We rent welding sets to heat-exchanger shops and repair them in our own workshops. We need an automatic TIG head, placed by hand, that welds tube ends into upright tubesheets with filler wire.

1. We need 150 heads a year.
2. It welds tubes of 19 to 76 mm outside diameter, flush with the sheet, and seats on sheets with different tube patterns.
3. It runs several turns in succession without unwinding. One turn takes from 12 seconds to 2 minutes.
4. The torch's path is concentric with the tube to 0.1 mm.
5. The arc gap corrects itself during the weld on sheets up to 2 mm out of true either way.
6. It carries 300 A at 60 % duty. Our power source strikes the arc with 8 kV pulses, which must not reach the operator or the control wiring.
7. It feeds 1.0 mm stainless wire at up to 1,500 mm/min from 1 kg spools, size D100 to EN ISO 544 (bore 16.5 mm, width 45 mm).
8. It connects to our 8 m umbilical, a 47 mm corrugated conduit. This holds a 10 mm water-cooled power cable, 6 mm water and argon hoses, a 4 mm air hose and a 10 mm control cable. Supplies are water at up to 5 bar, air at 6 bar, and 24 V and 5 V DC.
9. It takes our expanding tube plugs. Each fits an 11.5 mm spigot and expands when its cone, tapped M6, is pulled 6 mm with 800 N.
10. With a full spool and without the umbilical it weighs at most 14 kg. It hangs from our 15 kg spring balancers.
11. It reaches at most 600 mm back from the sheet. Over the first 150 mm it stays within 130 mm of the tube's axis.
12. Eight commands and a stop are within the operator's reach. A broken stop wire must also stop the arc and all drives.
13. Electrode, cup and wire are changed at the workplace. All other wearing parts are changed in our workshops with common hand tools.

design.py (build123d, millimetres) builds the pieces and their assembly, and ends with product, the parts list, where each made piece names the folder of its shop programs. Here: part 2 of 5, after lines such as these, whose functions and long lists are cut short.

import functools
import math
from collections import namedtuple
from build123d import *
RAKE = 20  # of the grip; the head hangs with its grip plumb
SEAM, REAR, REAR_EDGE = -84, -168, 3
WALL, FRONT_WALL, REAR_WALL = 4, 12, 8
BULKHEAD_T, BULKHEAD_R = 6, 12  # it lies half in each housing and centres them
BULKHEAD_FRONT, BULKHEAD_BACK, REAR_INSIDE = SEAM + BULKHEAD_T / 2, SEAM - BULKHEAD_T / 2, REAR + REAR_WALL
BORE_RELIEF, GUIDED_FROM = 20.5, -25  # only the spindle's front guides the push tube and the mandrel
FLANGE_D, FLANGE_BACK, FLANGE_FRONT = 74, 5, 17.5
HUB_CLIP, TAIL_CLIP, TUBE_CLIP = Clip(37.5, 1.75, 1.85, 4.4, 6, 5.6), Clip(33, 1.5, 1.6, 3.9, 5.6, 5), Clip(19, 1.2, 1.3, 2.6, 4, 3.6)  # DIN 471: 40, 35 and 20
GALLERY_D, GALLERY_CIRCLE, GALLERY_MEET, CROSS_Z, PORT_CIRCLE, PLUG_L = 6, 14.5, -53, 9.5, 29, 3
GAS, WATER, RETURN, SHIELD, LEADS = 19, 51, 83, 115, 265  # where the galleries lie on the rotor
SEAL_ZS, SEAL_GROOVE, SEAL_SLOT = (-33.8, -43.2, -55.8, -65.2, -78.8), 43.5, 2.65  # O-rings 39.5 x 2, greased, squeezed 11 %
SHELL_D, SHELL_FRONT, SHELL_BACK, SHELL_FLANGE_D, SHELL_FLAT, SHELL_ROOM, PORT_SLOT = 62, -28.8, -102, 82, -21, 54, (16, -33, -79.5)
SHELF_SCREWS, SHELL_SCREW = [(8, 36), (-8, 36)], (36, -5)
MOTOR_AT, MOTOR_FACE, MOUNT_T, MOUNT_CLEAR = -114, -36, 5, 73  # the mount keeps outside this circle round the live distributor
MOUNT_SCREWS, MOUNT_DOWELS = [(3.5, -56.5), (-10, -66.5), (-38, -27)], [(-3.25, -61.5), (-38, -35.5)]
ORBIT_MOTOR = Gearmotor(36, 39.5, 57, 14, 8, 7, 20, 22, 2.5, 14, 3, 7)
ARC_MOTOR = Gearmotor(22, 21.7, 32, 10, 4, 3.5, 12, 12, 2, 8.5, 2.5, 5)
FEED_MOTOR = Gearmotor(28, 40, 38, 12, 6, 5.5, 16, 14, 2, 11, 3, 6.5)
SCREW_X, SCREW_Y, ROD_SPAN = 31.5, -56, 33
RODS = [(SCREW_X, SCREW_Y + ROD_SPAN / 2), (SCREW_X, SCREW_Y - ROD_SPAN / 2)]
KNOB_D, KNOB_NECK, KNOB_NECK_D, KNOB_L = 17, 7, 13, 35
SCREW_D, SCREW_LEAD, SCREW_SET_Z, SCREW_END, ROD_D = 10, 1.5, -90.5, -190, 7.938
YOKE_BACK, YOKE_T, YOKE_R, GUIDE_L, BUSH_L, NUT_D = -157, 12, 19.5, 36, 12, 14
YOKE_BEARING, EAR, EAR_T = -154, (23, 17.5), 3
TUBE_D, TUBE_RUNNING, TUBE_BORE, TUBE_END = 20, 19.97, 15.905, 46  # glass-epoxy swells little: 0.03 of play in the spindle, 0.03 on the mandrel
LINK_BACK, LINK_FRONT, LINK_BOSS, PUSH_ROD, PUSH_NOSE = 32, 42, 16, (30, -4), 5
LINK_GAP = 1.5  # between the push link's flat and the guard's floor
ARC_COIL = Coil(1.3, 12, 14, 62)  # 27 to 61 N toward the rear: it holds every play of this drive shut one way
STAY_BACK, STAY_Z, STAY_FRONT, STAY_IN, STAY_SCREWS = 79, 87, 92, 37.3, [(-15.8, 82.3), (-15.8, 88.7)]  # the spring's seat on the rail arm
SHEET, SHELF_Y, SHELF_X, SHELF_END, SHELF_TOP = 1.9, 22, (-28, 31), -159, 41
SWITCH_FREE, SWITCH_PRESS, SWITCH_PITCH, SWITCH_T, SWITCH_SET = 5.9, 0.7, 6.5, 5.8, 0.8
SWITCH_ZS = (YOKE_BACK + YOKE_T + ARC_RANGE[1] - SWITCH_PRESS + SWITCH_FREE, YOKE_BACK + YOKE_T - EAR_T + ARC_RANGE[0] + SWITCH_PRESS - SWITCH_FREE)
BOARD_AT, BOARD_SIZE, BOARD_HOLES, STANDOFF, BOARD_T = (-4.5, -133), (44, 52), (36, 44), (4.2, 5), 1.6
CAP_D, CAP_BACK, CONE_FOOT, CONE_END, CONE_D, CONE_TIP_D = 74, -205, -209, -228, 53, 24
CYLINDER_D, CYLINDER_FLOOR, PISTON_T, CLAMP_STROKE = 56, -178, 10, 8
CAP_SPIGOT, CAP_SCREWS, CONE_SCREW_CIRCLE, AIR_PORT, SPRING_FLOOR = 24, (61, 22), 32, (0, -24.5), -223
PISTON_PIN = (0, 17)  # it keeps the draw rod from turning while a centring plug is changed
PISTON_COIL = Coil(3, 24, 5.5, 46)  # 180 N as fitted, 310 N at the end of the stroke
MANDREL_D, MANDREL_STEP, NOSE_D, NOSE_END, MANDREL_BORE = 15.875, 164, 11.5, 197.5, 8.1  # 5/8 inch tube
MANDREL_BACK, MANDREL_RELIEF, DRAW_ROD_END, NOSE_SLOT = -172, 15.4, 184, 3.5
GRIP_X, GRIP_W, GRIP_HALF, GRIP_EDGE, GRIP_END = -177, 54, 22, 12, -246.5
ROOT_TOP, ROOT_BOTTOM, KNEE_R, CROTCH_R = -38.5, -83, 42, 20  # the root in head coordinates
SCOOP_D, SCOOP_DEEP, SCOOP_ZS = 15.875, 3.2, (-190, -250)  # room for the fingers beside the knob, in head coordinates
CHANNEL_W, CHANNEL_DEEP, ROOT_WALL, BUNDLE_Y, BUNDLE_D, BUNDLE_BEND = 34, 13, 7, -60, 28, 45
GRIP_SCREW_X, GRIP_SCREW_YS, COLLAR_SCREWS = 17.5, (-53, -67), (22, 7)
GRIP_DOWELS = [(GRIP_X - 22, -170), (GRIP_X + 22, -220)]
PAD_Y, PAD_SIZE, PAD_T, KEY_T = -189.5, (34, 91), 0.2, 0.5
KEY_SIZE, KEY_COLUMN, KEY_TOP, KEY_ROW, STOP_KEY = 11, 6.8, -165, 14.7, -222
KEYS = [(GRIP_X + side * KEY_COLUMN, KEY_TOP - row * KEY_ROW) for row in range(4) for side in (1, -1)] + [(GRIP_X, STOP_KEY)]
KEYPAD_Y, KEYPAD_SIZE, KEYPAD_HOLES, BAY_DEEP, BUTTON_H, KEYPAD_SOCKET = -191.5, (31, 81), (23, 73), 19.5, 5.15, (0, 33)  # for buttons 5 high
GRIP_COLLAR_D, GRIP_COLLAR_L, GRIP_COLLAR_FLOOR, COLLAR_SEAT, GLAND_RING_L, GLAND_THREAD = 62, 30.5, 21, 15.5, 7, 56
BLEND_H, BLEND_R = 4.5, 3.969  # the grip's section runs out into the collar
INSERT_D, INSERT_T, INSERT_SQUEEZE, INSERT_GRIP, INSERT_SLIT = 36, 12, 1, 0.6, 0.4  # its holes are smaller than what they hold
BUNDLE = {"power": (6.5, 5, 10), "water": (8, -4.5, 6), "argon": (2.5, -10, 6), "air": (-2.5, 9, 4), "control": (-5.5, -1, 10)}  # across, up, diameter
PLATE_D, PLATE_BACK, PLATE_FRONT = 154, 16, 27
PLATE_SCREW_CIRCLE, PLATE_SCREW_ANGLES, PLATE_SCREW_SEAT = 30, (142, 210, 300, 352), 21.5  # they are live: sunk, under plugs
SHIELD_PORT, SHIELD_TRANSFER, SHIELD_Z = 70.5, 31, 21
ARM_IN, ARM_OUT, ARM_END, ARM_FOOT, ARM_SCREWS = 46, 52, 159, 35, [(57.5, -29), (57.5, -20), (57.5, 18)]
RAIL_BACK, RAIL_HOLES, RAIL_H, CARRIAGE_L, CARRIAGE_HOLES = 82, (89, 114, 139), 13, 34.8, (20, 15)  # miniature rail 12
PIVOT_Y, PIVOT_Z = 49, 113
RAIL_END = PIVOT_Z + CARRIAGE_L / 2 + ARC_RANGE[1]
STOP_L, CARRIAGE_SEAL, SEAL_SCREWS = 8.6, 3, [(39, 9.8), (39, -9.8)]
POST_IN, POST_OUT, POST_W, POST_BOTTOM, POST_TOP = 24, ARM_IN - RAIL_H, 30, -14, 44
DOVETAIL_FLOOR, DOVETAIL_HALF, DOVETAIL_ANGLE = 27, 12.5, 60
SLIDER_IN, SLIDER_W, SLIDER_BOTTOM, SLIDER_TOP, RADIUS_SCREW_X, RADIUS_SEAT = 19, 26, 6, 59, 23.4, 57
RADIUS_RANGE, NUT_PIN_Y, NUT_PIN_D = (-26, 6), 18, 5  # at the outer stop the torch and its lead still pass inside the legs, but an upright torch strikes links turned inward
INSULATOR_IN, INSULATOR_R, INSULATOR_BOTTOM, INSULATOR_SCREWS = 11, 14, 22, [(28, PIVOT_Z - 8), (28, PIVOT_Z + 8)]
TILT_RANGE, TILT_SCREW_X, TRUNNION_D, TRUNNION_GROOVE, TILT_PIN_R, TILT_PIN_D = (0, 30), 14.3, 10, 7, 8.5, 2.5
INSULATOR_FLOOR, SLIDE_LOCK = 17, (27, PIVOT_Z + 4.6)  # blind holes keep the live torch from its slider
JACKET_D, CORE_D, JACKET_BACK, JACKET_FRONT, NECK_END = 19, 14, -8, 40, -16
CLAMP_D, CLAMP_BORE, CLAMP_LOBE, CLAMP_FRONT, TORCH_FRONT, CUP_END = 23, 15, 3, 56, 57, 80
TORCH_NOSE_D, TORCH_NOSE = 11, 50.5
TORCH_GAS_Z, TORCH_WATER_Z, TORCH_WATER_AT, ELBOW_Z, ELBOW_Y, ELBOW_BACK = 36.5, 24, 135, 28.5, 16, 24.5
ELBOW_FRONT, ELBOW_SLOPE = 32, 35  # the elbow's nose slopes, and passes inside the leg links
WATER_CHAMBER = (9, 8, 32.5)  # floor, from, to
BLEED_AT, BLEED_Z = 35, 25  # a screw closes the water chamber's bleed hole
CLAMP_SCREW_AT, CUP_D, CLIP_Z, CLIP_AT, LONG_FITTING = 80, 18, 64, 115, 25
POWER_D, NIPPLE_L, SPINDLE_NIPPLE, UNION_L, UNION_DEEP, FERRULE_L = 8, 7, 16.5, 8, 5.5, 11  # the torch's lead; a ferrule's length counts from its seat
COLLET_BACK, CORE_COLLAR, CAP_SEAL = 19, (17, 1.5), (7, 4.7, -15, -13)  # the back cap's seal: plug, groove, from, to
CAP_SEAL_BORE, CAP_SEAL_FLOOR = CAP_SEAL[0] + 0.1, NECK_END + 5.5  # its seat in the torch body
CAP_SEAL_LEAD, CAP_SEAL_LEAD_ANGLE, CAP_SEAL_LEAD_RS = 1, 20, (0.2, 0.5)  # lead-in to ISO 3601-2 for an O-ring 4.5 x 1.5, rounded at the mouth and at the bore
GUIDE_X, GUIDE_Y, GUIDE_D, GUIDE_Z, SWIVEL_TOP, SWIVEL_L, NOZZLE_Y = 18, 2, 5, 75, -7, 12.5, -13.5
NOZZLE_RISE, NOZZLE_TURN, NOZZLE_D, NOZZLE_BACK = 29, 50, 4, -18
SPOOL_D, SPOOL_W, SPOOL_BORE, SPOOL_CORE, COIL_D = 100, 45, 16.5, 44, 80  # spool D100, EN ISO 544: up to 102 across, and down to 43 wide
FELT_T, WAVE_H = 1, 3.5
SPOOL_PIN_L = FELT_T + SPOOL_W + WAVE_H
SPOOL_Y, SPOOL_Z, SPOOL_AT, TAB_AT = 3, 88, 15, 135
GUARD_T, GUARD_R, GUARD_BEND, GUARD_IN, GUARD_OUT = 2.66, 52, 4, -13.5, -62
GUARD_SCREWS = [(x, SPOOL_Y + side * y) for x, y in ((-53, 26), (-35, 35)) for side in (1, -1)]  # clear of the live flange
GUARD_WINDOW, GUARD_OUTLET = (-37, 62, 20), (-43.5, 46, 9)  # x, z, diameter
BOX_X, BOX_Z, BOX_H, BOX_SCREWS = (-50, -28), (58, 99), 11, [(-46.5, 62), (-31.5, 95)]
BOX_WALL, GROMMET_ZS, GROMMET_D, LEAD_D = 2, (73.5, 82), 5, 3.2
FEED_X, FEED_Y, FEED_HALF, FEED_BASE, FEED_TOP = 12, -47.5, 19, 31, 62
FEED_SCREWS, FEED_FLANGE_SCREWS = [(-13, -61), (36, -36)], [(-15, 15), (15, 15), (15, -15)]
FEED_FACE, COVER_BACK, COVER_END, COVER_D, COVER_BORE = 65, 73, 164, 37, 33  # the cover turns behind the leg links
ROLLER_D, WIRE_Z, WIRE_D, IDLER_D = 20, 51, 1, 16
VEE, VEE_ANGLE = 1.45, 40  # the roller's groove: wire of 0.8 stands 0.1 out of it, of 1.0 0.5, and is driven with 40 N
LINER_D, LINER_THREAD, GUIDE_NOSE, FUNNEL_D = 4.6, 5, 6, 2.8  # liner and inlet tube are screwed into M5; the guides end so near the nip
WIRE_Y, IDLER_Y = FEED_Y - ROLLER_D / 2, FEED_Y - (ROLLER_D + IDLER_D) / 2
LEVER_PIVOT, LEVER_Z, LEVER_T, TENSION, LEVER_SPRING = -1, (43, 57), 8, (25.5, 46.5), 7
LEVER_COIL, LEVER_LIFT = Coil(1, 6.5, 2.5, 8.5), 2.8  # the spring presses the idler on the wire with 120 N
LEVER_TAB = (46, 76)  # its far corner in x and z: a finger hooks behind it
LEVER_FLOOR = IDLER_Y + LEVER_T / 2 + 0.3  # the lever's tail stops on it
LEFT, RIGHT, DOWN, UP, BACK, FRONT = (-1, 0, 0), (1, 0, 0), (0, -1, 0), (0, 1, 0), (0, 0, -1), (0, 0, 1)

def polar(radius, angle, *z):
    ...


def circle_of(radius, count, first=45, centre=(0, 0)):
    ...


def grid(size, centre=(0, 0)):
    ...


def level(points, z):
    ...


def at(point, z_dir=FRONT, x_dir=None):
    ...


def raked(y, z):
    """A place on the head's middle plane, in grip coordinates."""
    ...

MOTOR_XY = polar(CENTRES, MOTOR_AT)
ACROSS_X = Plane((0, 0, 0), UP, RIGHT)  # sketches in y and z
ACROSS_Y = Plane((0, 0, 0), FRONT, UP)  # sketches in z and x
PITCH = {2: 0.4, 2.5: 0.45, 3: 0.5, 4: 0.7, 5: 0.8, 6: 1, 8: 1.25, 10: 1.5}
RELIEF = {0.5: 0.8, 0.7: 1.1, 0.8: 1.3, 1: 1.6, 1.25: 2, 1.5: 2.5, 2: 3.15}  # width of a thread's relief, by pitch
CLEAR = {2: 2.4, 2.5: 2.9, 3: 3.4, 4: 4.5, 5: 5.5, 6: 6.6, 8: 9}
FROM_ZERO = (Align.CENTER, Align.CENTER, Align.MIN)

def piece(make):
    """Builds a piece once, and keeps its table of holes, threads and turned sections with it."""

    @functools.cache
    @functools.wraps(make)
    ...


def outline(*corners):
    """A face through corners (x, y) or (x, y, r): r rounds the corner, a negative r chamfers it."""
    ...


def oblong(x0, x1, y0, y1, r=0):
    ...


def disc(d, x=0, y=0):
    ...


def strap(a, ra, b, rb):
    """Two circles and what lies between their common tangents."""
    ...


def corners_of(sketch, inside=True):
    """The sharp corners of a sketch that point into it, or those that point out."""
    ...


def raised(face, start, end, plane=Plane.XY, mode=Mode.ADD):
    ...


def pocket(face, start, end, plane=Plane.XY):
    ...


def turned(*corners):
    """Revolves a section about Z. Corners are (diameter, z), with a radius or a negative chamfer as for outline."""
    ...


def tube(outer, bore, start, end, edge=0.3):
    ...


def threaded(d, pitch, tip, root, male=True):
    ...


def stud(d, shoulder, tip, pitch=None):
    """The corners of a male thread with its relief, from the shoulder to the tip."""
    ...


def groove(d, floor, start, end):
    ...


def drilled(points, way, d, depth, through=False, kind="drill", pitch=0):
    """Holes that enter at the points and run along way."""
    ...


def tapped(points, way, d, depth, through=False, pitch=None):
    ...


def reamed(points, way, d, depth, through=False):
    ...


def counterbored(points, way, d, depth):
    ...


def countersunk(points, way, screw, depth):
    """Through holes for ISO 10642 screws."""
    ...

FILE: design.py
@piece
def make_motor_mount():  # it stands on a foot to each side of the pinion; two dowels set the centre distance
    feet = [strap(MOUNT_SCREWS[0], 4.5, MOUNT_SCREWS[1], 4.5), strap(MOUNT_SCREWS[2], 4.5, MOUNT_DOWELS[1], 4.5)]
    with BuildPart() as part:
        with BuildSketch(Plane.XY.offset(MOTOR_FACE)):
            add([*feet, *[strap(MOTOR_XY, ORBIT_MOTOR.d / 2, spot, 4.5) for spot in MOUNT_SCREWS + MOUNT_DOWELS[1:]]])
            Circle(MOUNT_CLEAR / 2, mode=Mode.SUBTRACT)
        extrude(amount=MOUNT_T)
        for foot in feet:
            raised(foot, MOTOR_FACE + MOUNT_T, -FRONT_WALL)
        drilled([(*MOTOR_XY, MOTOR_FACE + MOUNT_T)], BACK, ORBIT_MOTOR.boss + 0.02, MOUNT_T, True, "bore")
        drilled(level(circle_of(ORBIT_MOTOR.circle, 4, MOTOR_AT + 45, MOTOR_XY), MOTOR_FACE + MOUNT_T), BACK, CLEAR[3], MOUNT_T, True)
        drilled(level(MOUNT_SCREWS, -FRONT_WALL), BACK, CLEAR[4], -FRONT_WALL - MOTOR_FACE, True)
        reamed(level(MOUNT_DOWELS, -FRONT_WALL), BACK, 4.02, 5.5)
    return part.part


# ================================================================ arc length drive
@piece
def make_arc_screw():  # M10, which locks itself; the arc spring holds its shoulder on the bronze bush
    start, shoulder = BULKHEAD_BACK - 0.5, REAR_INSIDE + 2
    with BuildPart() as part:
        turned((0, start), (SCREW_D, start, -0.3), *groove(SCREW_D, 7.3, -105, -105 - RELIEF[SCREW_LEAD]), (SCREW_D, shoulder + 0.05, -0.8),
               (5.97, shoulder + 0.05), (5.97, SCREW_END, -0.5), (0, SCREW_END))
        threaded(SCREW_D, SCREW_LEAD, shoulder + 0.05, -105 - RELIEF[SCREW_LEAD])
        reamed([(0, 0, start)], BACK, ARC_MOTOR.shaft, 7)
        tapped([(SCREW_D / 2, 0, SCREW_SET_Z)], LEFT, 3, 3.7, True)
        pocket(oblong(2.5, 4, -3, 3), REAR - KNOB_NECK - 0.5, REAR - 0.5)  # flat for the knob's set screw
    return part.part


@piece
def make_arc_knob():
    with BuildPart() as part:
        turned((0, 0), (KNOB_NECK_D, 0, -0.3), (KNOB_NECK_D, -KNOB_NECK), (KNOB_D, -KNOB_NECK, -1), (KNOB_D, -KNOB_L, -2), (0, -KNOB_L))
        for x, y in circle_of(KNOB_D / 2 + 2.8, 8, 22.5):  # flutes
            pocket(disc(7, x, y), -KNOB_L, -KNOB_NECK)
        reamed([(0, 0, 0)], BACK, 6, REAR - SCREW_END + 1)
        tapped([(KNOB_NECK_D / 2, 0, -KNOB_NECK / 2)], LEFT, 3, 4, True)
    return part.part


@piece
def make_guide_rod():
    length = BULKHEAD_BACK - REAR_INSIDE
    with BuildPart() as part:
        turned((0, -length), (ROD_D, -length, -0.5), (ROD_D, 0, -0.2), *stud(4, 0, BULKHEAD_T - 0.2), (0, BULKHEAD_T - 0.2))
        tapped([(0, 0, -length)], FRONT, 4, 10)
    return part.part


@piece
def make_yoke():
    guide = [strap((SCREW_X, SCREW_Y), 9.5, rod, 6.8) for rod in RODS]
    with BuildPart() as part:
        with BuildSketch(Plane.XY.offset(YOKE_BACK)) as plate:
            add([disc(2 * YOKE_R), strap((0, 0), 9, RODS[0], 6.8), *guide])
            fillet(corners_of(plate.sketch_local), 4)
        extrude(amount=YOKE_T)
        for half in guide:
            raised(half, YOKE_BACK, YOKE_BACK + GUIDE_L)
        with BuildSketch(Plane.XY.offset(YOKE_BACK + YOKE_T - EAR_T)) as ear:  # it works the limit switches
            add([disc(2 * YOKE_R), strap((0, 0), 6, EAR, 4)])
            fillet(corners_of(ear.sketch_local), 4)
        extrude(amount=EAR_T)
        pocket(disc(29.5), YOKE_BACK, YOKE_BACK + YOKE_T)
        drilled([(0, 0, YOKE_BACK)], FRONT, 32, YOKE_BEARING + 7 - YOKE_BACK, kind="bore")  # bearing 6804
        pocket(disc(33.7), YOKE_BEARING - 1.3, YOKE_BEARING)  # DIN 472, 32
        reamed(level(RODS, YOKE_BACK + GUIDE_L), BACK, 10, GUIDE_L, True)
        reamed([(SCREW_X, SCREW_Y, YOKE_BACK + GUIDE_L)], BACK, NUT_D, GUIDE_L, True)
    return part.part


@piece
def make_arc_nut():
    with BuildPart() as part:
        turned((0, 0), (NUT_D + 0.05, 0, -0.5), (NUT_D + 0.05, GUIDE_L), (17, GUIDE_L), (17, GUIDE_L + 2, -0.3), (0, GUIDE_L + 2))
        tapped([(0, 0, 0)], FRONT, SCREW_D, 16, pitch=SCREW_LEAD)
        counterbored([(0, 0, GUIDE_L + 2)], BACK, SCREW_D + 0.5, GUIDE_L + 2 - 16)
    return part.part


@piece
def make_push_tube():  # it also insulates the mandrel from the live spindle, so no hole goes through it
    seat, slot = YOKE_BEARING + 7, TUBE_CLIP.slot
    with BuildPart() as part:
        turned((TUBE_BORE, YOKE_BEARING - 2), (22.4, YOKE_BEARING - 2, -0.3), (22.4, YOKE_BEARING), (TUBE_D - 0.02, YOKE_BEARING), *groove(TUBE_D - 0.02, TUBE_CLIP.groove, seat, seat + slot),
               (TUBE_D - 0.02, seat + 3), (TUBE_RUNNING, seat + 4), *[corner for z in (LINK_BACK - slot, LINK_FRONT) for corner in groove(TUBE_RUNNING, TUBE_CLIP.groove, z, z + slot)],
               (TUBE_RUNNING, TUBE_END, -0.5), (TUBE_BORE, TUBE_END))
    return part.part


@piece
def make_push_link():  # laminate, for it passes the live gas fitting; two circlips take the thrust
    with BuildPart() as part:
        with BuildSketch(Plane.XY.offset(LINK_BACK)) as lever:
            add([strap((0, 0), 13.5, (0, 5 - LINK_BOSS), 5), strap((0, 0), 8, PUSH_ROD, 6)])
            fillet(corners_of(lever.sketch_local), 3.5)
            add(oblong(-LINK_BOSS, GUARD_IN + LINK_GAP, -LINK_BOSS, LINK_BOSS), mode=Mode.SUBTRACT)
        extrude(amount=LINK_FRONT - LINK_BACK)
        drilled([(0, 0, LINK_FRONT)], BACK, TUBE_RUNNING + 0.04, LINK_FRONT - LINK_BACK, True, "bore")
        tapped([(*PUSH_ROD, LINK_FRONT)], BACK, 5, LINK_FRONT - LINK_BACK, True)
        tapped([(0, -LINK_BOSS, (LINK_BACK + LINK_FRONT) / 2)], UP, 3, 6.3, True)
    return part.part


@piece
def make_push_rod():
    length = PIVOT_Z - POST_W / 2 - LINK_FRONT
    with BuildPart() as part:
        turned((0, length), (PUSH_NOSE, length, -0.2), (PUSH_NOSE, length - 4), (ROD_D, length - 4, -0.5), (ROD_D, 0), *stud(5, 0, -8), (0, -8))
        tapped([(0, 0, length)], BACK, 3, 7)
    return part.part


@piece
def make_arc_spring():
    with BuildPart() as part:
        tube(ARC_COIL.outer, ARC_COIL.outer - 2 * ARC_COIL.wire, 0, STAY_Z - LINK_FRONT, 0)
    return part.part


@piece
def make_spring_stay():  # it reaches round the rail
    (x, y), r, foot = PUSH_ROD, STAY_IN - PUSH_ROD[0], (-20, -7)
    with BuildPart() as part:
        raised(outline((ARM_IN, foot[0]), (ARM_IN, foot[1]), (STAY_IN, foot[1], 1.6), (STAY_IN, y + r, 6), (x - r, y + r, 6), (x - r, y - r, 6), (STAY_IN, y - r, 1.6), (STAY_IN, foot[0])), STAY_Z, STAY_FRONT)
        raised(oblong(STAY_IN, ARM_IN, *foot), STAY_BACK, STAY_Z)
        drilled([(x, y, STAY_Z)], FRONT, 8.5, STAY_FRONT - STAY_Z, True)
        drilled([(ARM_IN, *p) for p in STAY_SCREWS], LEFT, CLEAR[3], ARM_IN - STAY_IN, True)
    return part.part


@piece
def make_shelf():  # it carries the limit switches and the terminal board
    top, back = SHELF_Y + SHEET, SHELL_BACK - SHEET
    with BuildPart() as part:
        raised(outline((SHELF_Y, SHELF_END), (SHELF_Y, SHELL_BACK, 2 * SHEET), (SHELF_TOP, SHELL_BACK), (SHELF_TOP, back), (top, back, SHEET), (top, SHELF_END)), *SHELF_X, ACROSS_X)
        for x, side in zip(SHELF_X, (1, -1)):
            pocket(outline((x, SHELF_TOP - 7), (x + side * 7, SHELF_TOP), (x, SHELF_TOP)), back, SHELL_BACK)
        drilled(level(SHELF_SCREWS, back), FRONT, CLEAR[3], SHEET, True)
        drilled([(x, top, z) for x, z in grid(BOARD_HOLES, BOARD_AT)], DOWN, STANDOFF[0], SHEET, True)
        for x, z in switch_screws():  # the switches are set in slots
            pocket(strap((z - SWITCH_SET, x), 1.1, (z + SWITCH_SET, x), 1.1), SHELF_Y, top, ACROSS_Y)
    return part.part


def switch_screws():
    return [(EAR[0] + side * SWITCH_PITCH / 2, z) for z in SWITCH_ZS for side in (-1, 1)]


@piece
def make_terminal_board():
    with BuildPart() as part:
        raised(oblong(-BOARD_SIZE[0] / 2, BOARD_SIZE[0] / 2, -BOARD_SIZE[1] / 2, BOARD_SIZE[1] / 2), 0, BOARD_T)
        drilled(level(grid(BOARD_HOLES), 0), FRONT, 3.2, BOARD_T, True)
    return part.part


# ================================================================ mandrel and its clamp cylinder
@piece
def make_cap():
    with BuildPart() as part:
        turned((0, REAR_INSIDE), (CAP_SPIGOT - 0.03, REAR_INSIDE, -0.5), (CAP_SPIGOT - 0.03, REAR), (CAP_D, REAR, -0.4), (CAP_D, CAP_BACK, -0.5),
               (CYLINDER_D + 1, CAP_BACK), (CYLINDER_D, CAP_BACK + 1.5), (CYLINDER_D, CYLINDER_FLOOR), (0, CYLINDER_FLOOR))
        drilled([(0, 0, REAR_INSIDE)], BACK, MANDREL_BORE, REAR_INSIDE - CYLINDER_FLOOR, True)
        drilled([(0, 0, REAR_INSIDE)], BACK, 13, REAR_INSIDE - MANDREL_BACK, kind="flat")
        tapped([(0, 0, REAR_INSIDE)], BACK, 14, 9.5, pitch=1)
        counterbored([(0, 0, MANDREL_BACK)], BACK, 10.4, 2)  # O-ring 7.5 x 1.5 on the draw rod
        tapped(level(grid(CAP_SCREWS), REAR), BACK, 4, 10)
        tapped(level(circle_of(CONE_SCREW_CIRCLE, 4), CAP_BACK), FRONT, 3, 10)
        tapped([(*AIR_PORT, REAR)], BACK, 5, REAR - CYLINDER_FLOOR, True)
    return part.part


@piece
def make_cap_cone():
    stop = CYLINDER_FLOOR - PISTON_T - CLAMP_STROKE
    with BuildPart() as part:
        turned((0, CONE_END), (CONE_TIP_D, CONE_END, 2), (CONE_D, CONE_FOOT - 1), (CONE_D, CONE_FOOT), (CAP_D - 0.5, CONE_FOOT, -0.5), (CAP_D - 0.5, CAP_BACK, -0.3),
               (CYLINDER_D - 0.05, CAP_BACK), (CYLINDER_D - 0.05, stop, -0.8), (0, stop))
        counterbored([(0, 0, stop)], BACK, PISTON_COIL.outer + 1, stop - SPRING_FLOOR)
        drilled([(*PISTON_PIN, stop)], BACK, 4.2, 16)
        drilled([(0, 0, CONE_END)], FRONT, 2, SPRING_FLOOR - CONE_END, True)  # vent
        countersunk(level(circle_of(CONE_SCREW_CIRCLE, 4), CONE_FOOT), FRONT, 3, CAP_BACK - CONE_FOOT)
    return part.part


@piece
def make_piston():
    d = CYLINDER_D - 0.12
    with BuildPart() as part:
        turned((0, 0), (20, 0), (20, -1), (d, -1, -0.5), *groove(d, CYLINDER_D - 3.3, -4, -4 - SEAL_SLOT), (d, -PISTON_T, -0.5), (13, -PISTON_T), (13, -16, -0.8), (0, -16))
        tapped([(0, 0, 0)], BACK, 6, 11.5)  # blind, so that no air passes the seal
        reamed([(*PISTON_PIN, -PISTON_T)], FRONT, 3.98, 5.5)
    return part.part


@piece
def make_piston_spring():
    with BuildPart() as part:
        tube(PISTON_COIL.outer, PISTON_COIL.outer - 2 * PISTON_COIL.wire, 0, CYLINDER_FLOOR - PISTON_T - SPRING_FLOOR, 0)
    return part.part


@piece
def make_draw_rod():  # its front thread takes the cone of the clamp for each size of tube
    with BuildPart() as part:
        turned((0, DRAW_ROD_END), *stud(6, DRAW_ROD_END - 12, DRAW_ROD_END)[::-1], (ROD_D, DRAW_ROD_END - 12, -0.3), (ROD_D, CYLINDER_FLOOR, -0.5),
               *stud(6, CYLINDER_FLOOR, CYLINDER_FLOOR - 10), (0, CYLINDER_FLOOR - 10))
    return part.part


@piece
def make_mandrel():
    with BuildPart() as part:
        turned((MANDREL_BORE, NOSE_END), (NOSE_D, NOSE_END, -0.5), *groove(NOSE_D, NOSE_D - 1, NOSE_END - 4, NOSE_END - 5.6), (NOSE_D, MANDREL_STEP), (MANDREL_D, MANDREL_STEP, -0.8),
               (MANDREL_D, GUIDED_FROM - 19), (MANDREL_RELIEF, GUIDED_FROM - 20), (MANDREL_RELIEF, REAR_INSIDE),
               *stud(14, REAR_INSIDE, REAR_INSIDE - 8.5, 1), (12.7, REAR_INSIDE - 8.5), (12.7, MANDREL_BACK + 0.1, -0.3), (MANDREL_BORE, MANDREL_BACK + 0.1))
        pocket(strap((0, NOSE_END - 1), NOSE_SLOT / 2, (0, NOSE_END + 5), NOSE_SLOT / 2), -NOSE_D, NOSE_D, ACROSS_X)  # a blade screws it out from the front
    return part.part


# ================================================================ grip
def grip_outline(root_wall=0.0, side_wall=0.0, past=0.0):
    """The grip from the side, or with walls its channel."""
    top, bottom = ROOT_TOP - root_wall, ROOT_BOTTOM + root_wall
    back, front = GRIP_X - GRIP_W / 2 + side_wall, GRIP_X + GRIP_W / 2 - side_wall
    bend = lambda y, x: raked(y, (x - raked(y, 0)[0]) / math.cos(math.radians(RAKE)))
    return outline(raked(top, REAR + past), (*bend(top, back), KNEE_R - side_wall), (back, GRIP_END - past), (front, GRIP_END - past),
                   (*bend(bottom, front), CROTCH_R + root_wall), raked(bottom, REAR + past))


def scoop_line():
    """The axis of the scoop in the keypad's side."""
    return [Vector(*raked(SCREW_Y, z), SCOOP_DEEP - GRIP_HALF - SCOOP_D / 2) for z in SCOOP_ZS]


def grip_section():
    return oblong(-GRIP_W / 2, GRIP_W / 2, -GRIP_HALF, GRIP_HALF, GRIP_EDGE)


def grip_half(side):
    """side 1 faces the spool, side -1 carries the keypad."""
    with BuildPart() as part:
        raised(grip_outline(), 0, side * GRIP_HALF)
        ends = (Vector(*raked((ROOT_TOP + ROOT_BOTTOM) / 2, REAR), side * GRIP_HALF), Vector(GRIP_X, GRIP_END, side * GRIP_HALF))
        fillet([e for e in part.faces().sort_by(Axis.Z)[-(side > 0)].edges() if all((e.center() - end).length > 1 for end in ends)], GRIP_EDGE)
        pocket(grip_outline(ROOT_WALL, (GRIP_W - CHANNEL_W) / 2, 1), 0, side * CHANNEL_DEEP)
        bay = oblong(GRIP_X - CHANNEL_W / 2, GRIP_X + CHANNEL_W / 2, KEYPAD_Y - KEYPAD_SIZE[1] / 2 - 2, KEYPAD_Y + KEYPAD_SIZE[1] / 2 + 2, 3.5)
        pocket(bay, 0, side * (BAY_DEEP if side < 0 else 17))
        tapped([(*raked(y, REAR), side * GRIP_SCREW_X) for y in GRIP_SCREW_YS], polar(-1, RAKE, 0), 4, 10)
        tapped([(GRIP_X + k * COLLAR_SCREWS[0], GRIP_END, side * COLLAR_SCREWS[1]) for k in (-1, 1)], UP, 4, 11)
        reamed(level(GRIP_DOWELS, 0), (0, 0, side), 3 + 0.02 * side, 5.5)  # tight in the keypad's half, free in the other
        if side < 0:
            floor, seat = PAD_T - GRIP_HALF, PAD_T - GRIP_HALF + BUTTON_H
            pocket(oblong(GRIP_X - PAD_SIZE[0] / 2, GRIP_X + PAD_SIZE[0] / 2, PAD_Y - PAD_SIZE[1] / 2, PAD_Y + PAD_SIZE[1] / 2, 2.5), -GRIP_HALF, floor)
            for way in (-1, 1):  # ledges for the keypad board
                inner, outer = KEYPAD_Y + way * (KEYPAD_HOLES[1] / 2 - 2.5), KEYPAD_Y + way * KEYPAD_SIZE[1]
                with BuildSketch(Plane.XY.offset(-BAY_DEEP)):
                    add(bay)
                    add(oblong(GRIP_X - CHANNEL_W / 2, GRIP_X + CHANNEL_W / 2, KEYPAD_Y - abs(inner - KEYPAD_Y), KEYPAD_Y + abs(inner - KEYPAD_Y), 3.5), mode=Mode.SUBTRACT)
                    add(oblong(GRIP_X - GRIP_W, GRIP_X + GRIP_W, KEYPAD_Y, outer), mode=Mode.INTERSECT)
                extrude(amount=seat + BAY_DEEP)
            start, end = scoop_line()
            with Locations(at(start, end - start)):
                Sphere(SCOOP_D / 2, mode=Mode.SUBTRACT)
                Cylinder(SCOOP_D / 2, (end - start).length, align=FROM_ZERO, mode=Mode.SUBTRACT)
            drilled(level(KEYS, floor), FRONT, KEY_SIZE + 1, BUTTON_H, True)  # the film gives over these
            tapped(level(grid(KEYPAD_HOLES, (GRIP_X, KEYPAD_Y)), floor), FRONT, 2.5, BUTTON_H, True)
    return part.part


@piece
def make_plain_grip():
    return grip_half(1)


@piece
def make_keypad_grip():
    return grip_half(-1)


@piece
def make_keypad_board():  # the buttons stand on its top
    with BuildPart() as part:
        raised(oblong(-KEYPAD_SIZE[0] / 2, KEYPAD_SIZE[0] / 2, -KEYPAD_SIZE[1] / 2, KEYPAD_SIZE[1] / 2, -2), 0, BOARD_T)
        drilled(level(grid(KEYPAD_HOLES), 0), FRONT, 2.7, BOARD_T, True)
    return part.part


@piece
def make_membrane():
    with BuildPart() as part:
        raised(oblong(0.2 - PAD_SIZE[0] / 2, PAD_SIZE[0] / 2 - 0.2, 0.2 - PAD_SIZE[1] / 2, PAD_SIZE[1] / 2 - 0.2, 2.3), 0, PAD_T)
    return part.part


@piece
def make_key():
    with BuildPart() as part:
        raised(oblong(-KEY_SIZE / 2, KEY_SIZE / 2, -KEY_SIZE / 2, KEY_SIZE / 2, 2), 0, KEY_T)
    return part.part


@piece
def make_grip_collar():
    floor, relief, seat = -GRIP_COLLAR_FLOOR, -GRIP_COLLAR_FLOOR - RELIEF[1.5], INSERT_T - INSERT_SQUEEZE * 1.5 - GRIP_COLLAR_FLOOR
    screws = grid([2 * v for v in COLLAR_SCREWS])
    with BuildPart() as part:
        turned((30, 0, -0.5), (GRIP_COLLAR_D, 0), (GRIP_COLLAR_D, -GRIP_COLLAR_L, -0.5), (GLAND_THREAD, -GRIP_COLLAR_L), (GLAND_THREAD, relief), (GLAND_THREAD + 0.5, relief),
               (GLAND_THREAD + 0.5, floor), (INSERT_D, floor, -0.5), (INSERT_D, seat), (30, seat, -0.5))  # the insert is shut in on all sides
        with BuildPart(mode=Mode.INTERSECT) as blend:
            raised(disc(2 * GRIP_COLLAR_D), -GRIP_COLLAR_L, -BLEND_H)
            raised(grip_section(), -BLEND_H, 0)
            fillet(blend.faces().filter_by(Plane.XY).sort_by(Axis.Z)[1].inner_wires()[0].edges(), BLEND_R)
        threaded(GLAND_THREAD, 1.5, -GRIP_COLLAR_L, relief, False)
        drilled(level(screws, 0), BACK, CLEAR[4], COLLAR_SEAT, True)
        counterbored(level(screws, floor), FRONT, 7.5, GRIP_COLLAR_FLOOR - COLLAR_SEAT)
    return part.part


@piece
def make_bundle_insert():  # the gland squeezes it in the collar's pocket, so that it grips hoses and cables; the slits let it go round them
    with BuildPart() as part:
        raised(disc(INSERT_D), 0, INSERT_T)
        for across, up, d in BUNDLE.values():
            outward = Vector(-up, across).normalized() * INSERT_D
            pocket(disc(d - INSERT_GRIP, -up, across), 0, INSERT_T)
            pocket(strap((-up, across), INSERT_SLIT / 2, (outward.X, outward.Y), INSERT_SLIT / 2), 0, INSERT_T)
    return part.part


@piece
def make_gland_ring():
    with BuildPart() as part:
        tube(GRIP_COLLAR_D - 1, GLAND_THREAD + 0.2, -GLAND_RING_L, 0, 0.4)
    return part.part


# ================================================================ faceplate and torch slides
@piece
def make_faceplate():
    thick, screws = PLATE_FRONT - PLATE_BACK, [polar(PLATE_SCREW_CIRCLE, a, PLATE_FRONT) for a in PLATE_SCREW_ANGLES]
    with BuildPart() as part:
        turned((TUBE_D + 1, PLATE_FRONT, -0.3), (PLATE_D, PLATE_FRONT, -0.8), (PLATE_D, PLATE_BACK, -0.5), (FLANGE_D + 0.05, PLATE_BACK, -0.3), (FLANGE_D + 0.05, FLANGE_FRONT), (TUBE_D + 1, FLANGE_FRONT))
        drilled(screws, BACK, CLEAR[4], thick, True)
        counterbored(screws, BACK, 8, PLATE_FRONT - PLATE_SCREW_SEAT)
        drilled([polar(PORT_CIRCLE, a, PLATE_FRONT) for a in (GAS, WATER)] + [polar(22.5, LEADS, PLATE_FRONT)], BACK, 10, thick, True)
        drilled([polar(PORT_CIRCLE, RETURN, PLATE_FRONT)], BACK, 13.5, thick, True)
        tapped(level(ARM_SCREWS + GUARD_SCREWS + FEED_SCREWS, PLATE_FRONT), BACK, 4, thick, True)
        # the shield gas runs inside the plate to a port near its rim
        drilled([polar(SHIELD_TRANSFER, SHIELD, FLANGE_FRONT)], FRONT, 3, SHIELD_Z - FLANGE_FRONT)
        tapped([polar(SHIELD_PORT, SHIELD, PLATE_FRONT)], BACK, 5, 5)
        drilled([polar(PLATE_D / 2, SHIELD, SHIELD_Z)], polar(-1, SHIELD, 0), 4, PLATE_D / 2 - SHIELD_TRANSFER + 2)
    return part.part


@piece
def make_plate_plug():
    with BuildPart() as part:
        tube(3.94, 0, 0, PLUG_L)
    return part.part

@piece
def make_rail_arm():
    with BuildPart() as part:
        raised(outline((-34, PLATE_FRONT), (23, PLATE_FRONT), (23, ARM_FOOT), (17, ARM_FOOT, 3.5), (17, 129, 20), (5, ARM_END, 3), (-20, ARM_END, 3), (-20, ARM_FOOT, 3.5), (-34, ARM_FOOT)), ARM_IN, ARM_OUT, ACROSS_X)
        raised(oblong(ARM_OUT, 63, -34, 23), PLATE_FRONT, ARM_FOOT)
        drilled(level(ARM_SCREWS, PLATE_FRONT), FRONT, CLEAR[4], ARM_FOOT - PLATE_FRONT, True)
        tapped([(ARM_OUT, 0, z) for z in (*RAIL_HOLES[::2], RAIL_END + STOP_L / 2)] + [(ARM_OUT, *p) for p in STAY_SCREWS], LEFT, 3, ARM_OUT - ARM_IN, True)
    return part.part


@piece
def make_rail_stop():
    with BuildPart() as part:
        raised(oblong(-6, 6, -STOP_L / 2, STOP_L / 2), 0, 8)
        drilled([(0, 0, 8)], BACK, CLEAR[3], 8, True)
        counterbored([(0, 0, 8)], BACK, 6, 3)
    return part.part


def dovetail(play, mouth):
    """The slide's section in z and x, from its floor to the mouth."""
    floor, slope = DOVETAIL_FLOOR - play, 1 / math.tan(math.radians(DOVETAIL_ANGLE))
    half = lambda x: DOVETAIL_HALF - (DOVETAIL_FLOOR - x) * slope - play
    return outline((PIVOT_Z - half(floor), floor), (PIVOT_Z + half(floor), floor), (PIVOT_Z + half(mouth), mouth), (PIVOT_Z - half(mouth), mouth))


@piece
def make_post():
    screws = [(DOVETAIL_FLOOR, y, z) for y, z in grid(CARRIAGE_HOLES, (0, PIVOT_Z))]
    with BuildPart() as part:
        raised(oblong(POST_BOTTOM, POST_TOP, PIVOT_Z - POST_W / 2, PIVOT_Z + POST_W / 2), POST_IN, POST_OUT, ACROSS_X)
        pocket(dovetail(0, POST_IN), POST_BOTTOM, POST_TOP, ACROSS_Y)
        drilled(screws, RIGHT, CLEAR[3], POST_OUT - DOVETAIL_FLOOR, True)
        counterbored(screws, RIGHT, 6, 3)
        counterbored([(DOVETAIL_FLOOR, NUT_PIN_Y, PIVOT_Z)], RIGHT, NUT_PIN_D, 4.5)
        drilled([(*PUSH_ROD, PIVOT_Z + POST_W / 2)], BACK, 3.2, POST_W, True)
        tapped([(POST_OUT, *SLIDE_LOCK)], LEFT, 3, POST_OUT - DOVETAIL_FLOOR, True)  # its screw takes the play out of the dovetail
    return part.part


@piece
def make_slider():
    back, front, face = PIVOT_Z - SLIDER_W / 2, PIVOT_Z + SLIDER_W / 2, POST_IN - 0.05
    with BuildPart() as part:
        raised(oblong(back, front, SLIDER_IN, face), SLIDER_BOTTOM, SLIDER_TOP, ACROSS_Y)
        raised(dovetail(0.04, face), SLIDER_BOTTOM, SLIDER_TOP, ACROSS_Y)
        raised(outline((SLIDER_BOTTOM, back), (SLIDER_TOP, back, 9), (SLIDER_TOP, front, 9), (SLIDER_BOTTOM, front)), SLIDER_IN, DOVETAIL_FLOOR, ACROSS_X, Mode.INTERSECT)
        # the ends of the wide slot stop the slider on the nut pin
        pocket(strap((NUT_PIN_Y - RADIUS_RANGE[1] + 0.1, PIVOT_Z), 2.6, (NUT_PIN_Y - RADIUS_RANGE[0] - 0.2, PIVOT_Z), 2.6), SLIDER_IN, DOVETAIL_FLOOR, ACROSS_X)
        pocket(strap((NUT_PIN_Y, PIVOT_Z), 1.7, (RADIUS_SEAT - 4.5, PIVOT_Z), 1.7), SLIDER_IN, DOVETAIL_FLOOR, ACROSS_X)
        counterbored([(RADIUS_SCREW_X, SLIDER_TOP, PIVOT_Z)], DOWN, 6, SLIDER_TOP - RADIUS_SEAT)
        drilled([(RADIUS_SCREW_X, SLIDER_TOP, PIVOT_Z)], DOWN, 3.1, 7, True)
        drilled([(RADIUS_SCREW_X, SLIDER_BOTTOM, PIVOT_Z)], UP, 3.1, 5.5, True)
        tapped([(DOVETAIL_FLOOR - 0.04, y, z) for y, z in INSULATOR_SCREWS], LEFT, 3, DOVETAIL_FLOOR - 0.04 - SLIDER_IN, True)
    return part.part


@piece
def make_nut_pin():
    with BuildPart() as part:
        tube(NUT_PIN_D - 0.04, 0, 20 - RADIUS_SCREW_X, DOVETAIL_FLOOR + 4.5 - RADIUS_SCREW_X)
        tapped([(NUT_PIN_D / 2, 0, 0)], LEFT, 3, NUT_PIN_D, True)
    return part.part


@piece
def make_insulator():
    with BuildPart() as part:
        raised(outline((INSULATOR_BOTTOM, PIVOT_Z - INSULATOR_R), *[(PIVOT_Y + INSULATOR_R, PIVOT_Z + side * INSULATOR_R, INSULATOR_R) for side in (-1, 1)],
                       (INSULATOR_BOTTOM, PIVOT_Z + INSULATOR_R)), INSULATOR_IN, SLIDER_IN, ACROSS_X)
        counterbored([(INSULATOR_IN, PIVOT_Y, PIVOT_Z)], RIGHT, TRUNNION_D, INSULATOR_FLOOR + 0.3 - INSULATOR_IN)
        drilled([(INSULATOR_IN, PIVOT_Y - TILT_PIN_R, PIVOT_Z)], RIGHT, TILT_PIN_D, INSULATOR_FLOOR - INSULATOR_IN)
        countersunk([(INSULATOR_IN, y, z) for y, z in INSULATOR_SCREWS], RIGHT, 3, SLIDER_IN - INSULATOR_IN)
        tapped([(TILT_SCREW_X, PIVOT_Y + INSULATOR_R, PIVOT_Z)], DOWN, 3, INSULATOR_R - TRUNNION_D / 2 + 0.5, True)
    return part.part


# ================================================================ torch
@piece
def make_torch_body():
    core = CORE_D - 0.08  # room for the silver solder
    collar, step = CORE_COLLAR[0] - 0.3, JACKET_FRONT + CORE_COLLAR[1] - 0.2
    mouth = CAP_SEAL_BORE + 2 * CAP_SEAL_LEAD * math.tan(math.radians(CAP_SEAL_LEAD_ANGLE))
    with BuildPart() as part:
        turned((0, CAP_SEAL_FLOOR), (CAP_SEAL_BORE, CAP_SEAL_FLOOR), (CAP_SEAL_BORE, NECK_END + CAP_SEAL_LEAD, CAP_SEAL_LEAD_RS[1]), (mouth, NECK_END, CAP_SEAL_LEAD_RS[0]),
               (10, NECK_END, -0.3), (10, JACKET_BACK), (core, JACKET_BACK, -0.3), *groove(core, *WATER_CHAMBER),
               (core, JACKET_FRONT), (collar, JACKET_FRONT), (collar, step), (CLAMP_BORE - 0.05, step), (CLAMP_BORE - 0.05, TORCH_NOSE, -0.3),
               (TORCH_NOSE_D - 0.05, TORCH_NOSE), (TORCH_NOSE_D - 0.05, TORCH_FRONT, -0.3), (0, TORCH_FRONT))
        drilled([(0, 0, NECK_END)], FRONT, 5, 38)
        drilled([(0, 0, TORCH_FRONT)], BACK, 5, 38)
        tapped([(0, 0, NECK_END)], FRONT, 6, 17)
        tapped([(0, 0, TORCH_FRONT)], BACK, 8, 10, pitch=1)
        drilled([(-CORE_D / 2, 0, TORCH_GAS_Z)], RIGHT, 2.5, 5, True)
    return part.part


@piece
def make_torch_jacket():
    with BuildPart() as part:
        tube(JACKET_D, CORE_D, JACKET_BACK, JACKET_FRONT)
        for angle, z, d in ((180, TORCH_GAS_Z, 4), (TORCH_WATER_AT, TORCH_WATER_Z, 4), (90, ELBOW_Z, 6), (0, 0, 7)):
            drilled([polar(JACKET_D / 2, angle, z)], polar(-1, angle, 0), d, 3.6, True)
        tapped([polar(JACKET_D / 2, BLEED_AT, BLEED_Z)], polar(-1, BLEED_AT, 0), 3, 2.7, True)
    return part.part


@piece
def make_hose_tail():
    with BuildPart() as part:
        turned((2.5, -2.3), (3.94, -2.3, -0.2), (3.94, 0), (5.5, 0), (5.5, 1.5), *groove(4.4, 3.8, 1.5, 5)[1:], (4.4, 6), (3.5, 9), (2.5, 9))
    return part.part


@piece
def make_torch_elbow():
    half, bend = 5, (0, ELBOW_Y, ELBOW_Z)
    top, ridge = ELBOW_Y + half, ELBOW_FRONT - half * math.tan(math.radians(ELBOW_SLOPE))
    with BuildPart() as part:
        raised(oblong(ELBOW_BACK, ELBOW_FRONT, -half, half, 1.5), JACKET_D / 2, top, ACROSS_Y)
        pocket(outline((ELBOW_Y, ELBOW_FRONT), (top, ELBOW_FRONT), (top, ridge)), -half, half, ACROSS_X)
        raised(disc(5.94, ELBOW_Z, 0), CORE_D / 2 + 0.2, JACKET_D / 2, ACROSS_Y)
        for mouth, way, d, point in (((0, CORE_D / 2 + 0.2, ELBOW_Z), UP, 3.5, 140), ((0, ELBOW_Y, ELBOW_BACK), FRONT, 5.5, 118)):
            drilled([mouth], way, d, math.dist(mouth, bend))
            with Locations(at(bend, way)):  # the drills' points open the bend for the water
                Cone(d / 2, 0, d / 2 / math.tan(math.radians(point / 2)), align=FROM_ZERO, mode=Mode.SUBTRACT)
    return part.part


@piece
def make_torch_nipple():  # M8 x 1, for the union nut of the lead
    with BuildPart() as part:
        turned((3.5, -2), (5.44, -2, -0.2), (5.44, 0), (8, 0), (8, NIPPLE_L, -0.65), (3.5, NIPPLE_L, -0.5))
        threaded(8, 1, NIPPLE_L, 0.5)
    return part.part


@piece
def make_cup_gasket():  # it keeps the heat of cup and nose from the clamp
    with BuildPart() as part:
        turned((TORCH_NOSE_D, TORCH_NOSE), (CLAMP_BORE - 0.1, TORCH_NOSE, -0.3), (CLAMP_BORE - 0.1, CLAMP_FRONT), (CUP_D + 1, CLAMP_FRONT), (CUP_D + 1, TORCH_FRONT), (TORCH_NOSE_D, TORCH_FRONT))
    return part.part


@piece
def make_trunnion():  # the tilt screw must come out three turns before it leaves the groove
    d = TRUNNION_D - 0.04
    with BuildPart() as part:
        turned((0, CORE_D / 2 + 0.2), (6.94, CORE_D / 2 + 0.2, -0.2), (6.94, JACKET_D / 2), (JACKET_D, JACKET_D / 2), (JACKET_D, INSULATOR_IN), (d, INSULATOR_IN),
               *groove(d, TRUNNION_GROOVE, TILT_SCREW_X - 1.6, TILT_SCREW_X + 1.6), (d, INSULATOR_FLOOR, -0.3), (0, INSULATOR_FLOOR))
        with BuildSketch(Plane.XY.offset(JACKET_D / 2)):  # the stop pin runs in this notch
            add([strap(polar(TILT_PIN_R, -a), TILT_PIN_D / 2, polar(JACKET_D, -a), TILT_PIN_D / 2) for a in TILT_RANGE])
            add(outline(*[polar(r, -a) for r, a in zip((*[TILT_PIN_R - TILT_PIN_D / 2] * 2, JACKET_D, JACKET_D), (*TILT_RANGE, *TILT_RANGE[::-1]))]))
        extrude(amount=INSULATOR_IN - JACKET_D / 2, mode=Mode.SUBTRACT)
    return part.part


@piece
def make_back_cap():
    seat, (plug, *ring) = NECK_END - 1.2, CAP_SEAL
    with BuildPart() as part:
        turned((0, seat - 8), (16, seat - 8, -0.8), (16, seat, -0.8), (plug, seat), *groove(plug, *ring), (plug, NECK_END + 4),
               *stud(6, NECK_END + 4, NECK_END + 14), (4.7, NECK_END + 14), (4.7, COLLET_BACK, -0.2), (0, COLLET_BACK))
        drilled([(0, 0, COLLET_BACK)], BACK, 3.4, 16)  # room for the electrode's tail
    return part.part


@piece
def make_torch_clamp():
    middle, length = (JACKET_FRONT + CLAMP_FRONT) / 2, CLAMP_FRONT - JACKET_FRONT
    with BuildPart() as part:
        raised(strap((0, 0), CLAMP_D / 2, (GUIDE_X + CLAMP_LOBE, GUIDE_Y), 5.5), JACKET_FRONT, CLAMP_FRONT)
        reamed([(0, 0, CLAMP_FRONT)], BACK, CLAMP_BORE, length, True)
        reamed([(GUIDE_X, GUIDE_Y, CLAMP_FRONT)], BACK, GUIDE_D + 0.1, length, True)
        tapped([polar(CLAMP_D / 2, CLAMP_SCREW_AT, middle)], polar(-1, CLAMP_SCREW_AT, 0), 3, 4.3, True)
        tapped([(GUIDE_X + CLAMP_LOBE + 5.5, GUIDE_Y, middle)], LEFT, 3, 6.5, True)
        counterbored([(0, 0, JACKET_FRONT)], FRONT, *CORE_COLLAR)
    return part.part


@piece
def make_nozzle_rod():
    with BuildPart() as part:
        tube(GUIDE_D, 0, JACKET_FRONT + 1, GUIDE_Z + 4.5)
    return part.part


@piece
def make_nozzle_link():
    side = GUIDE_X + 6.5
    with BuildPart() as part:
        raised(outline((GUIDE_X - 4.5, SWIVEL_TOP), (side, SWIVEL_TOP), (side, GUIDE_Y + 4.5, 2), (GUIDE_X - 4.5, GUIDE_Y + 4.5, 4)), GUIDE_Z - 4.5, GUIDE_Z + 4.5)
        reamed([(GUIDE_X, GUIDE_Y, GUIDE_Z + 4.5)], BACK, GUIDE_D + 0.1, 9, True)
        counterbored([(GUIDE_X, SWIVEL_TOP, GUIDE_Z)], UP, 4.1, 5.5)
        tapped([(side, y, GUIDE_Z) for y in (GUIDE_Y, SWIVEL_TOP + 2.7)], LEFT, 3, 5.2, True)
    return part.part


@piece
def make_nozzle_swivel():
    middle, way = Vector(0, 0, NOZZLE_Y - SWIVEL_TOP), Vector(math.cos(math.radians(NOZZLE_RISE)), 0, math.sin(math.radians(NOZZLE_RISE)))
    with BuildPart() as part:
        turned((0, -SWIVEL_L), (9, -SWIVEL_L, -0.4), (9, 0, -0.3), (3.9, 0), (3.9, 5.2, -0.3), (0, 5.2))
        drilled([middle - way * 6.5], way, NOZZLE_D + 0.1, 13, True)
        tapped([(0, 0, -SWIVEL_L)], FRONT, 3, 4.5)
    return part.part


@piece
def make_wire_nozzle():
    with BuildPart() as part:
        turned((0, 15), (2, 15), (NOZZLE_D, 9), (NOZZLE_D, -9), (7, -9, -0.5), (7, NOZZLE_BACK, -0.3), (0, NOZZLE_BACK))
        drilled([(0, 0, 15)], BACK, WIRE_D + 0.2, 11.5)
        drilled([(0, 0, NOZZLE_BACK)], FRONT, 2, 22)
        tapped([(0, 0, NOZZLE_BACK)], FRONT, LINER_THREAD, 5.5)  # the liner is screwed in
    return part.part


# ================================================================ spool holder
def guard_outline(grow):
    """The guard's inside in y and z, grown by so much."""
    r, foot = GUARD_R + grow, PLATE_FRONT + GUARD_T - grow
    return outline((SPOOL_Y - r, foot), (SPOOL_Y + r, foot, GUARD_BEND + grow), (SPOOL_Y + r, SPOOL_Z + r, r), (SPOOL_Y - r, SPOOL_Z + r, r))


@piece
def make_guard_band():
    top, bottom, foot = SPOOL_Y + GUARD_R + GUARD_T, SPOOL_Y - GUARD_R - GUARD_T, PLATE_FRONT + GUARD_T
    with BuildPart() as part:
        raised(guard_outline(GUARD_T), GUARD_OUT, GUARD_IN, ACROSS_X)
        pocket(guard_outline(0), GUARD_OUT, GUARD_IN, ACROSS_X)
        pocket(oblong(bottom, bottom + GUARD_T, foot, foot + 0.5), GUARD_OUT, GUARD_IN, ACROSS_X)  # where the band's ends meet
        drilled(level(GUARD_SCREWS, foot), BACK, CLEAR[4], GUARD_T, True)
        drilled([(GUARD_WINDOW[0], top, GUARD_WINDOW[1])], DOWN, GUARD_WINDOW[2], GUARD_T, True)
        drilled([(GUARD_OUTLET[0], bottom, GUARD_OUTLET[1])], UP, GUARD_OUTLET[2], GUARD_T, True)
        tapped([(x, bottom, z) for x, z in BOX_SCREWS], UP, 2.5, GUARD_T + 0.8, True)
    return part.part


@piece
def make_guard_floor():
    with BuildPart() as part:
        raised(guard_outline(0), GUARD_IN - GUARD_T, GUARD_IN, ACROSS_X)
        drilled([(GUARD_IN, SPOOL_Y, SPOOL_Z)], LEFT, CLEAR[5], GUARD_T, True)
    return part.part


@piece
def make_spool_pin():
    with BuildPart() as part:
        tube(SPOOL_BORE - 0.2, 0, 0, SPOOL_PIN_L, 0.5)
        tapped([(0, 0, 0)], FRONT, 5, 11)
        tapped([(0, 0, SPOOL_PIN_L)], BACK, 4, 11)
    return part.part


@piece
def make_friction_washer():
    with BuildPart() as part:
        tube(44, SPOOL_BORE + 0.2, 0, FELT_T, 0)
    return part.part


@piece
def make_spool_tab():  # it presses the wave spring, and so the spool against its felt brake
    with BuildPart() as part:
        raised(oblong(-12, 29, -5.5, 5.5, 1), 0, GUARD_T)
        drilled([(23, 0, 0)], FRONT, CLEAR[5], GUARD_T, True)
        countersunk([(0, 0, GUARD_T)], BACK, 4, GUARD_T)
    return part.part


@piece
def make_lead_box():  # it holds the joints of the wire motor's leads
    seat = SPOOL_Y - GUARD_R - GUARD_T
    screws = [(x, seat - BOX_H, z) for x, z in BOX_SCREWS]
    with BuildPart() as part:
        raised(oblong(*BOX_Z, *BOX_X, 2.5), seat - BOX_H, seat, ACROSS_Y)
        pocket(oblong(BOX_Z[0] + 8, BOX_Z[1] - 8, BOX_X[0] + BOX_WALL, BOX_X[1] - BOX_WALL, 3.5), seat - BOX_H + BOX_WALL, seat, ACROSS_Y)
        drilled(screws, UP, CLEAR[2.5], BOX_H, True)
        counterbored(screws, UP, 5, 3.5)
        drilled([(BOX_X[1], seat - 5, z) for z in GROMMET_ZS], LEFT, GROMMET_D, BOX_WALL, True)
    return part.part


# ================================================================ wire feeder
@piece
def make_feeder_block():
    left, right, top, bottom = FEED_X - FEED_HALF, FEED_X + FEED_HALF, FEED_Y + FEED_HALF, FEED_Y - FEED_HALF
    (x1, y1), (x2, y2), lug = *FEED_SCREWS, 5.5
    rim = [(LEVER_PIVOT + 6, IDLER_Y - 4.5, 3), (FEED_X + 5, bottom, 10), (right, bottom, 3)]
    tower = outline((left, IDLER_Y - 4.5, 3), *rim, (right, top, 3), (left, top, 3))
    base = outline((left, top, 3), (left, y1 + lug, 5), (x1 - lug, y1 + lug, lug), (x1 - lug, IDLER_Y - 4.5, lug), *rim, (right, y2 - lug, 5), (x2 + lug, y2 - lug, lug), (x2 + lug, top, lug))
    with BuildPart() as part:
        raised(base, PLATE_FRONT, FEED_BASE)
        raised(tower, FEED_BASE, FEED_TOP)
        pocket(disc(ROLLER_D + 3, FEED_X, FEED_Y), WIRE_Z - 5, FEED_TOP)
        pocket(oblong(LEVER_Z[0] - 0.2, LEVER_Z[1] + 0.2, left - 1, right + 1), IDLER_Y - 5, LEVER_FLOOR, ACROSS_Y)
        pocket(oblong(WIRE_Z - 5, WIRE_Z + 5, FEED_X - 10, FEED_X + 10, 3.5), IDLER_Y, WIRE_Y + 2, ACROSS_Y)  # the idler reaches the roller here
        drilled(level(FEED_SCREWS, FEED_BASE), BACK, CLEAR[4], FEED_BASE - PLATE_FRONT, True)
        tapped([(FEED_X + x, FEED_Y + y, FEED_TOP) for x, y in FEED_FLANGE_SCREWS[:2]], BACK, 3, 7)
        tapped([(FEED_X + x, FEED_Y + y, FEED_TOP) for x, y in FEED_FLANGE_SCREWS[2:]], BACK, 3, FEED_TOP - LEVER_Z[1] - 0.2, True)
        reamed([(LEVER_PIVOT, IDLER_Y, FEED_TOP)], BACK, 3.98, 24)
        tapped([(TENSION[0], LEVER_FLOOR, TENSION[1])], UP, 3, 8)
        for x, way in ((left, RIGHT), (right, LEFT)):
            tapped([(x, WIRE_Y, WIRE_Z)], way, 4, FEED_HALF - 10 + 1.5, True)
    return part.part


@piece
def make_feed_flange():
    screws = level(FEED_FLANGE_SCREWS, COVER_BACK)
    with BuildPart() as part:
        raised(oblong(-FEED_HALF, FEED_HALF, -FEED_HALF, FEED_HALF, 3), FEED_TOP, COVER_BACK)
        raised(disc(COVER_BORE - 0.1), COVER_BACK, COVER_BACK + 7)
        pocket(disc(FEED_MOTOR.d + 0.4), FEED_FACE, COVER_BACK + 7)
        drilled([(0, 0, FEED_TOP)], FRONT, FEED_MOTOR.boss + 0.1, FEED_FACE - FEED_TOP, True, "bore")
        countersunk(level(circle_of(FEED_MOTOR.circle, 4), FEED_TOP), FRONT, 3, FEED_FACE - FEED_TOP)
        drilled(screws, BACK, CLEAR[3], COVER_BACK - FEED_TOP, True)
        counterbored(screws, BACK, 6, 3.5)
        tapped([(0, -COVER_BORE / 2, COVER_BACK + 3.5)], UP, 2, 2.5, True)
    return part.part


@piece
def make_motor_cover():
    with BuildPart() as part:
        turned((0, COVER_END), (COVER_D, COVER_END, -0.6), (COVER_D, COVER_BACK, -0.4), (COVER_BORE, COVER_BACK, -0.3), (COVER_BORE, COVER_END - 3), (0, COVER_END - 3))
        drilled([(0, -COVER_D / 2, COVER_BACK + 3.5)], UP, CLEAR[2], 2.2, True)
        drilled([polar(COVER_D / 2, 205, 86)], polar(-1, 205, 0), 4, 2.2, True)  # the motor's leads
    return part.part


@piece
def make_feed_roller():
    bore, half = FEED_MOTOR.shaft, VEE * math.tan(math.radians(VEE_ANGLE / 2))
    with BuildPart() as part:
        turned((bore, -3, -0.3), (ROLLER_D, -3, -0.3), (ROLLER_D, -half), (ROLLER_D - 2 * VEE, 0), (ROLLER_D, half), (ROLLER_D, 3, -0.3), (14, 3, 0.6), (14, 9, -0.3), (bore, 9, -0.3))
        tapped([(7, 0, 6)], LEFT, 3, 4.5, True)
    return part.part


@piece
def make_pressure_lever():
    bottom, top, right = IDLER_Y - LEVER_T / 2, IDLER_Y + LEVER_T / 2, FEED_X + FEED_HALF
    with BuildPart() as part:
        raised(oblong(*LEVER_Z, FEED_X - FEED_HALF, right), bottom, top, ACROSS_Y)
        raised(oblong(LEVER_Z[1] - 4, LEVER_TAB[1], right - 12, LEVER_TAB[0], 3), bottom, bottom + 2.5, ACROSS_Y)  # finger tab
        pocket(oblong(WIRE_Z - 2.7, WIRE_Z + 2.7, FEED_X - 9.5, FEED_X + 9.5, 2), bottom, top, ACROSS_Y)
        reamed([(LEVER_PIVOT, IDLER_Y, LEVER_Z[0])], FRONT, 4.1, LEVER_Z[1] - LEVER_Z[0], True)
        reamed([(FEED_X, IDLER_Y, LEVER_Z[0])], FRONT, 4.98, LEVER_Z[1] - LEVER_Z[0], True)
        drilled([(TENSION[0], top, TENSION[1])], DOWN, 4, LEVER_T, True)
    return part.part


@piece
def make_lever_spring():
    with BuildPart() as part:
        tube(LEVER_COIL.outer, LEVER_COIL.outer - 2 * LEVER_COIL.wire, 0, LEVER_SPRING, 0)
    return part.part


@piece
def make_wire_guide():  # its funnel catches the wire's tip as it leaves the nip
    tip, bore, nose = GUIDE_NOSE - FEED_HALF, WIRE_D + 0.4, 4 - 1.3 * PITCH[4]
    with BuildPart() as part:
        turned((0, 9), (7, 9, -0.4), (7, 0), *stud(4, 0, -7), (nose, -7), (nose, tip), (FUNNEL_D, tip), (0, tip + FUNNEL_D / 2 / math.tan(math.radians(30))))
        drilled([(0, 0, tip)], FRONT, bore, 2.5 - tip, True)
        tapped([(0, 0, 9)], BACK, LINER_THREAD, 5.5)  # the tube or the liner is screwed in
    return part.part
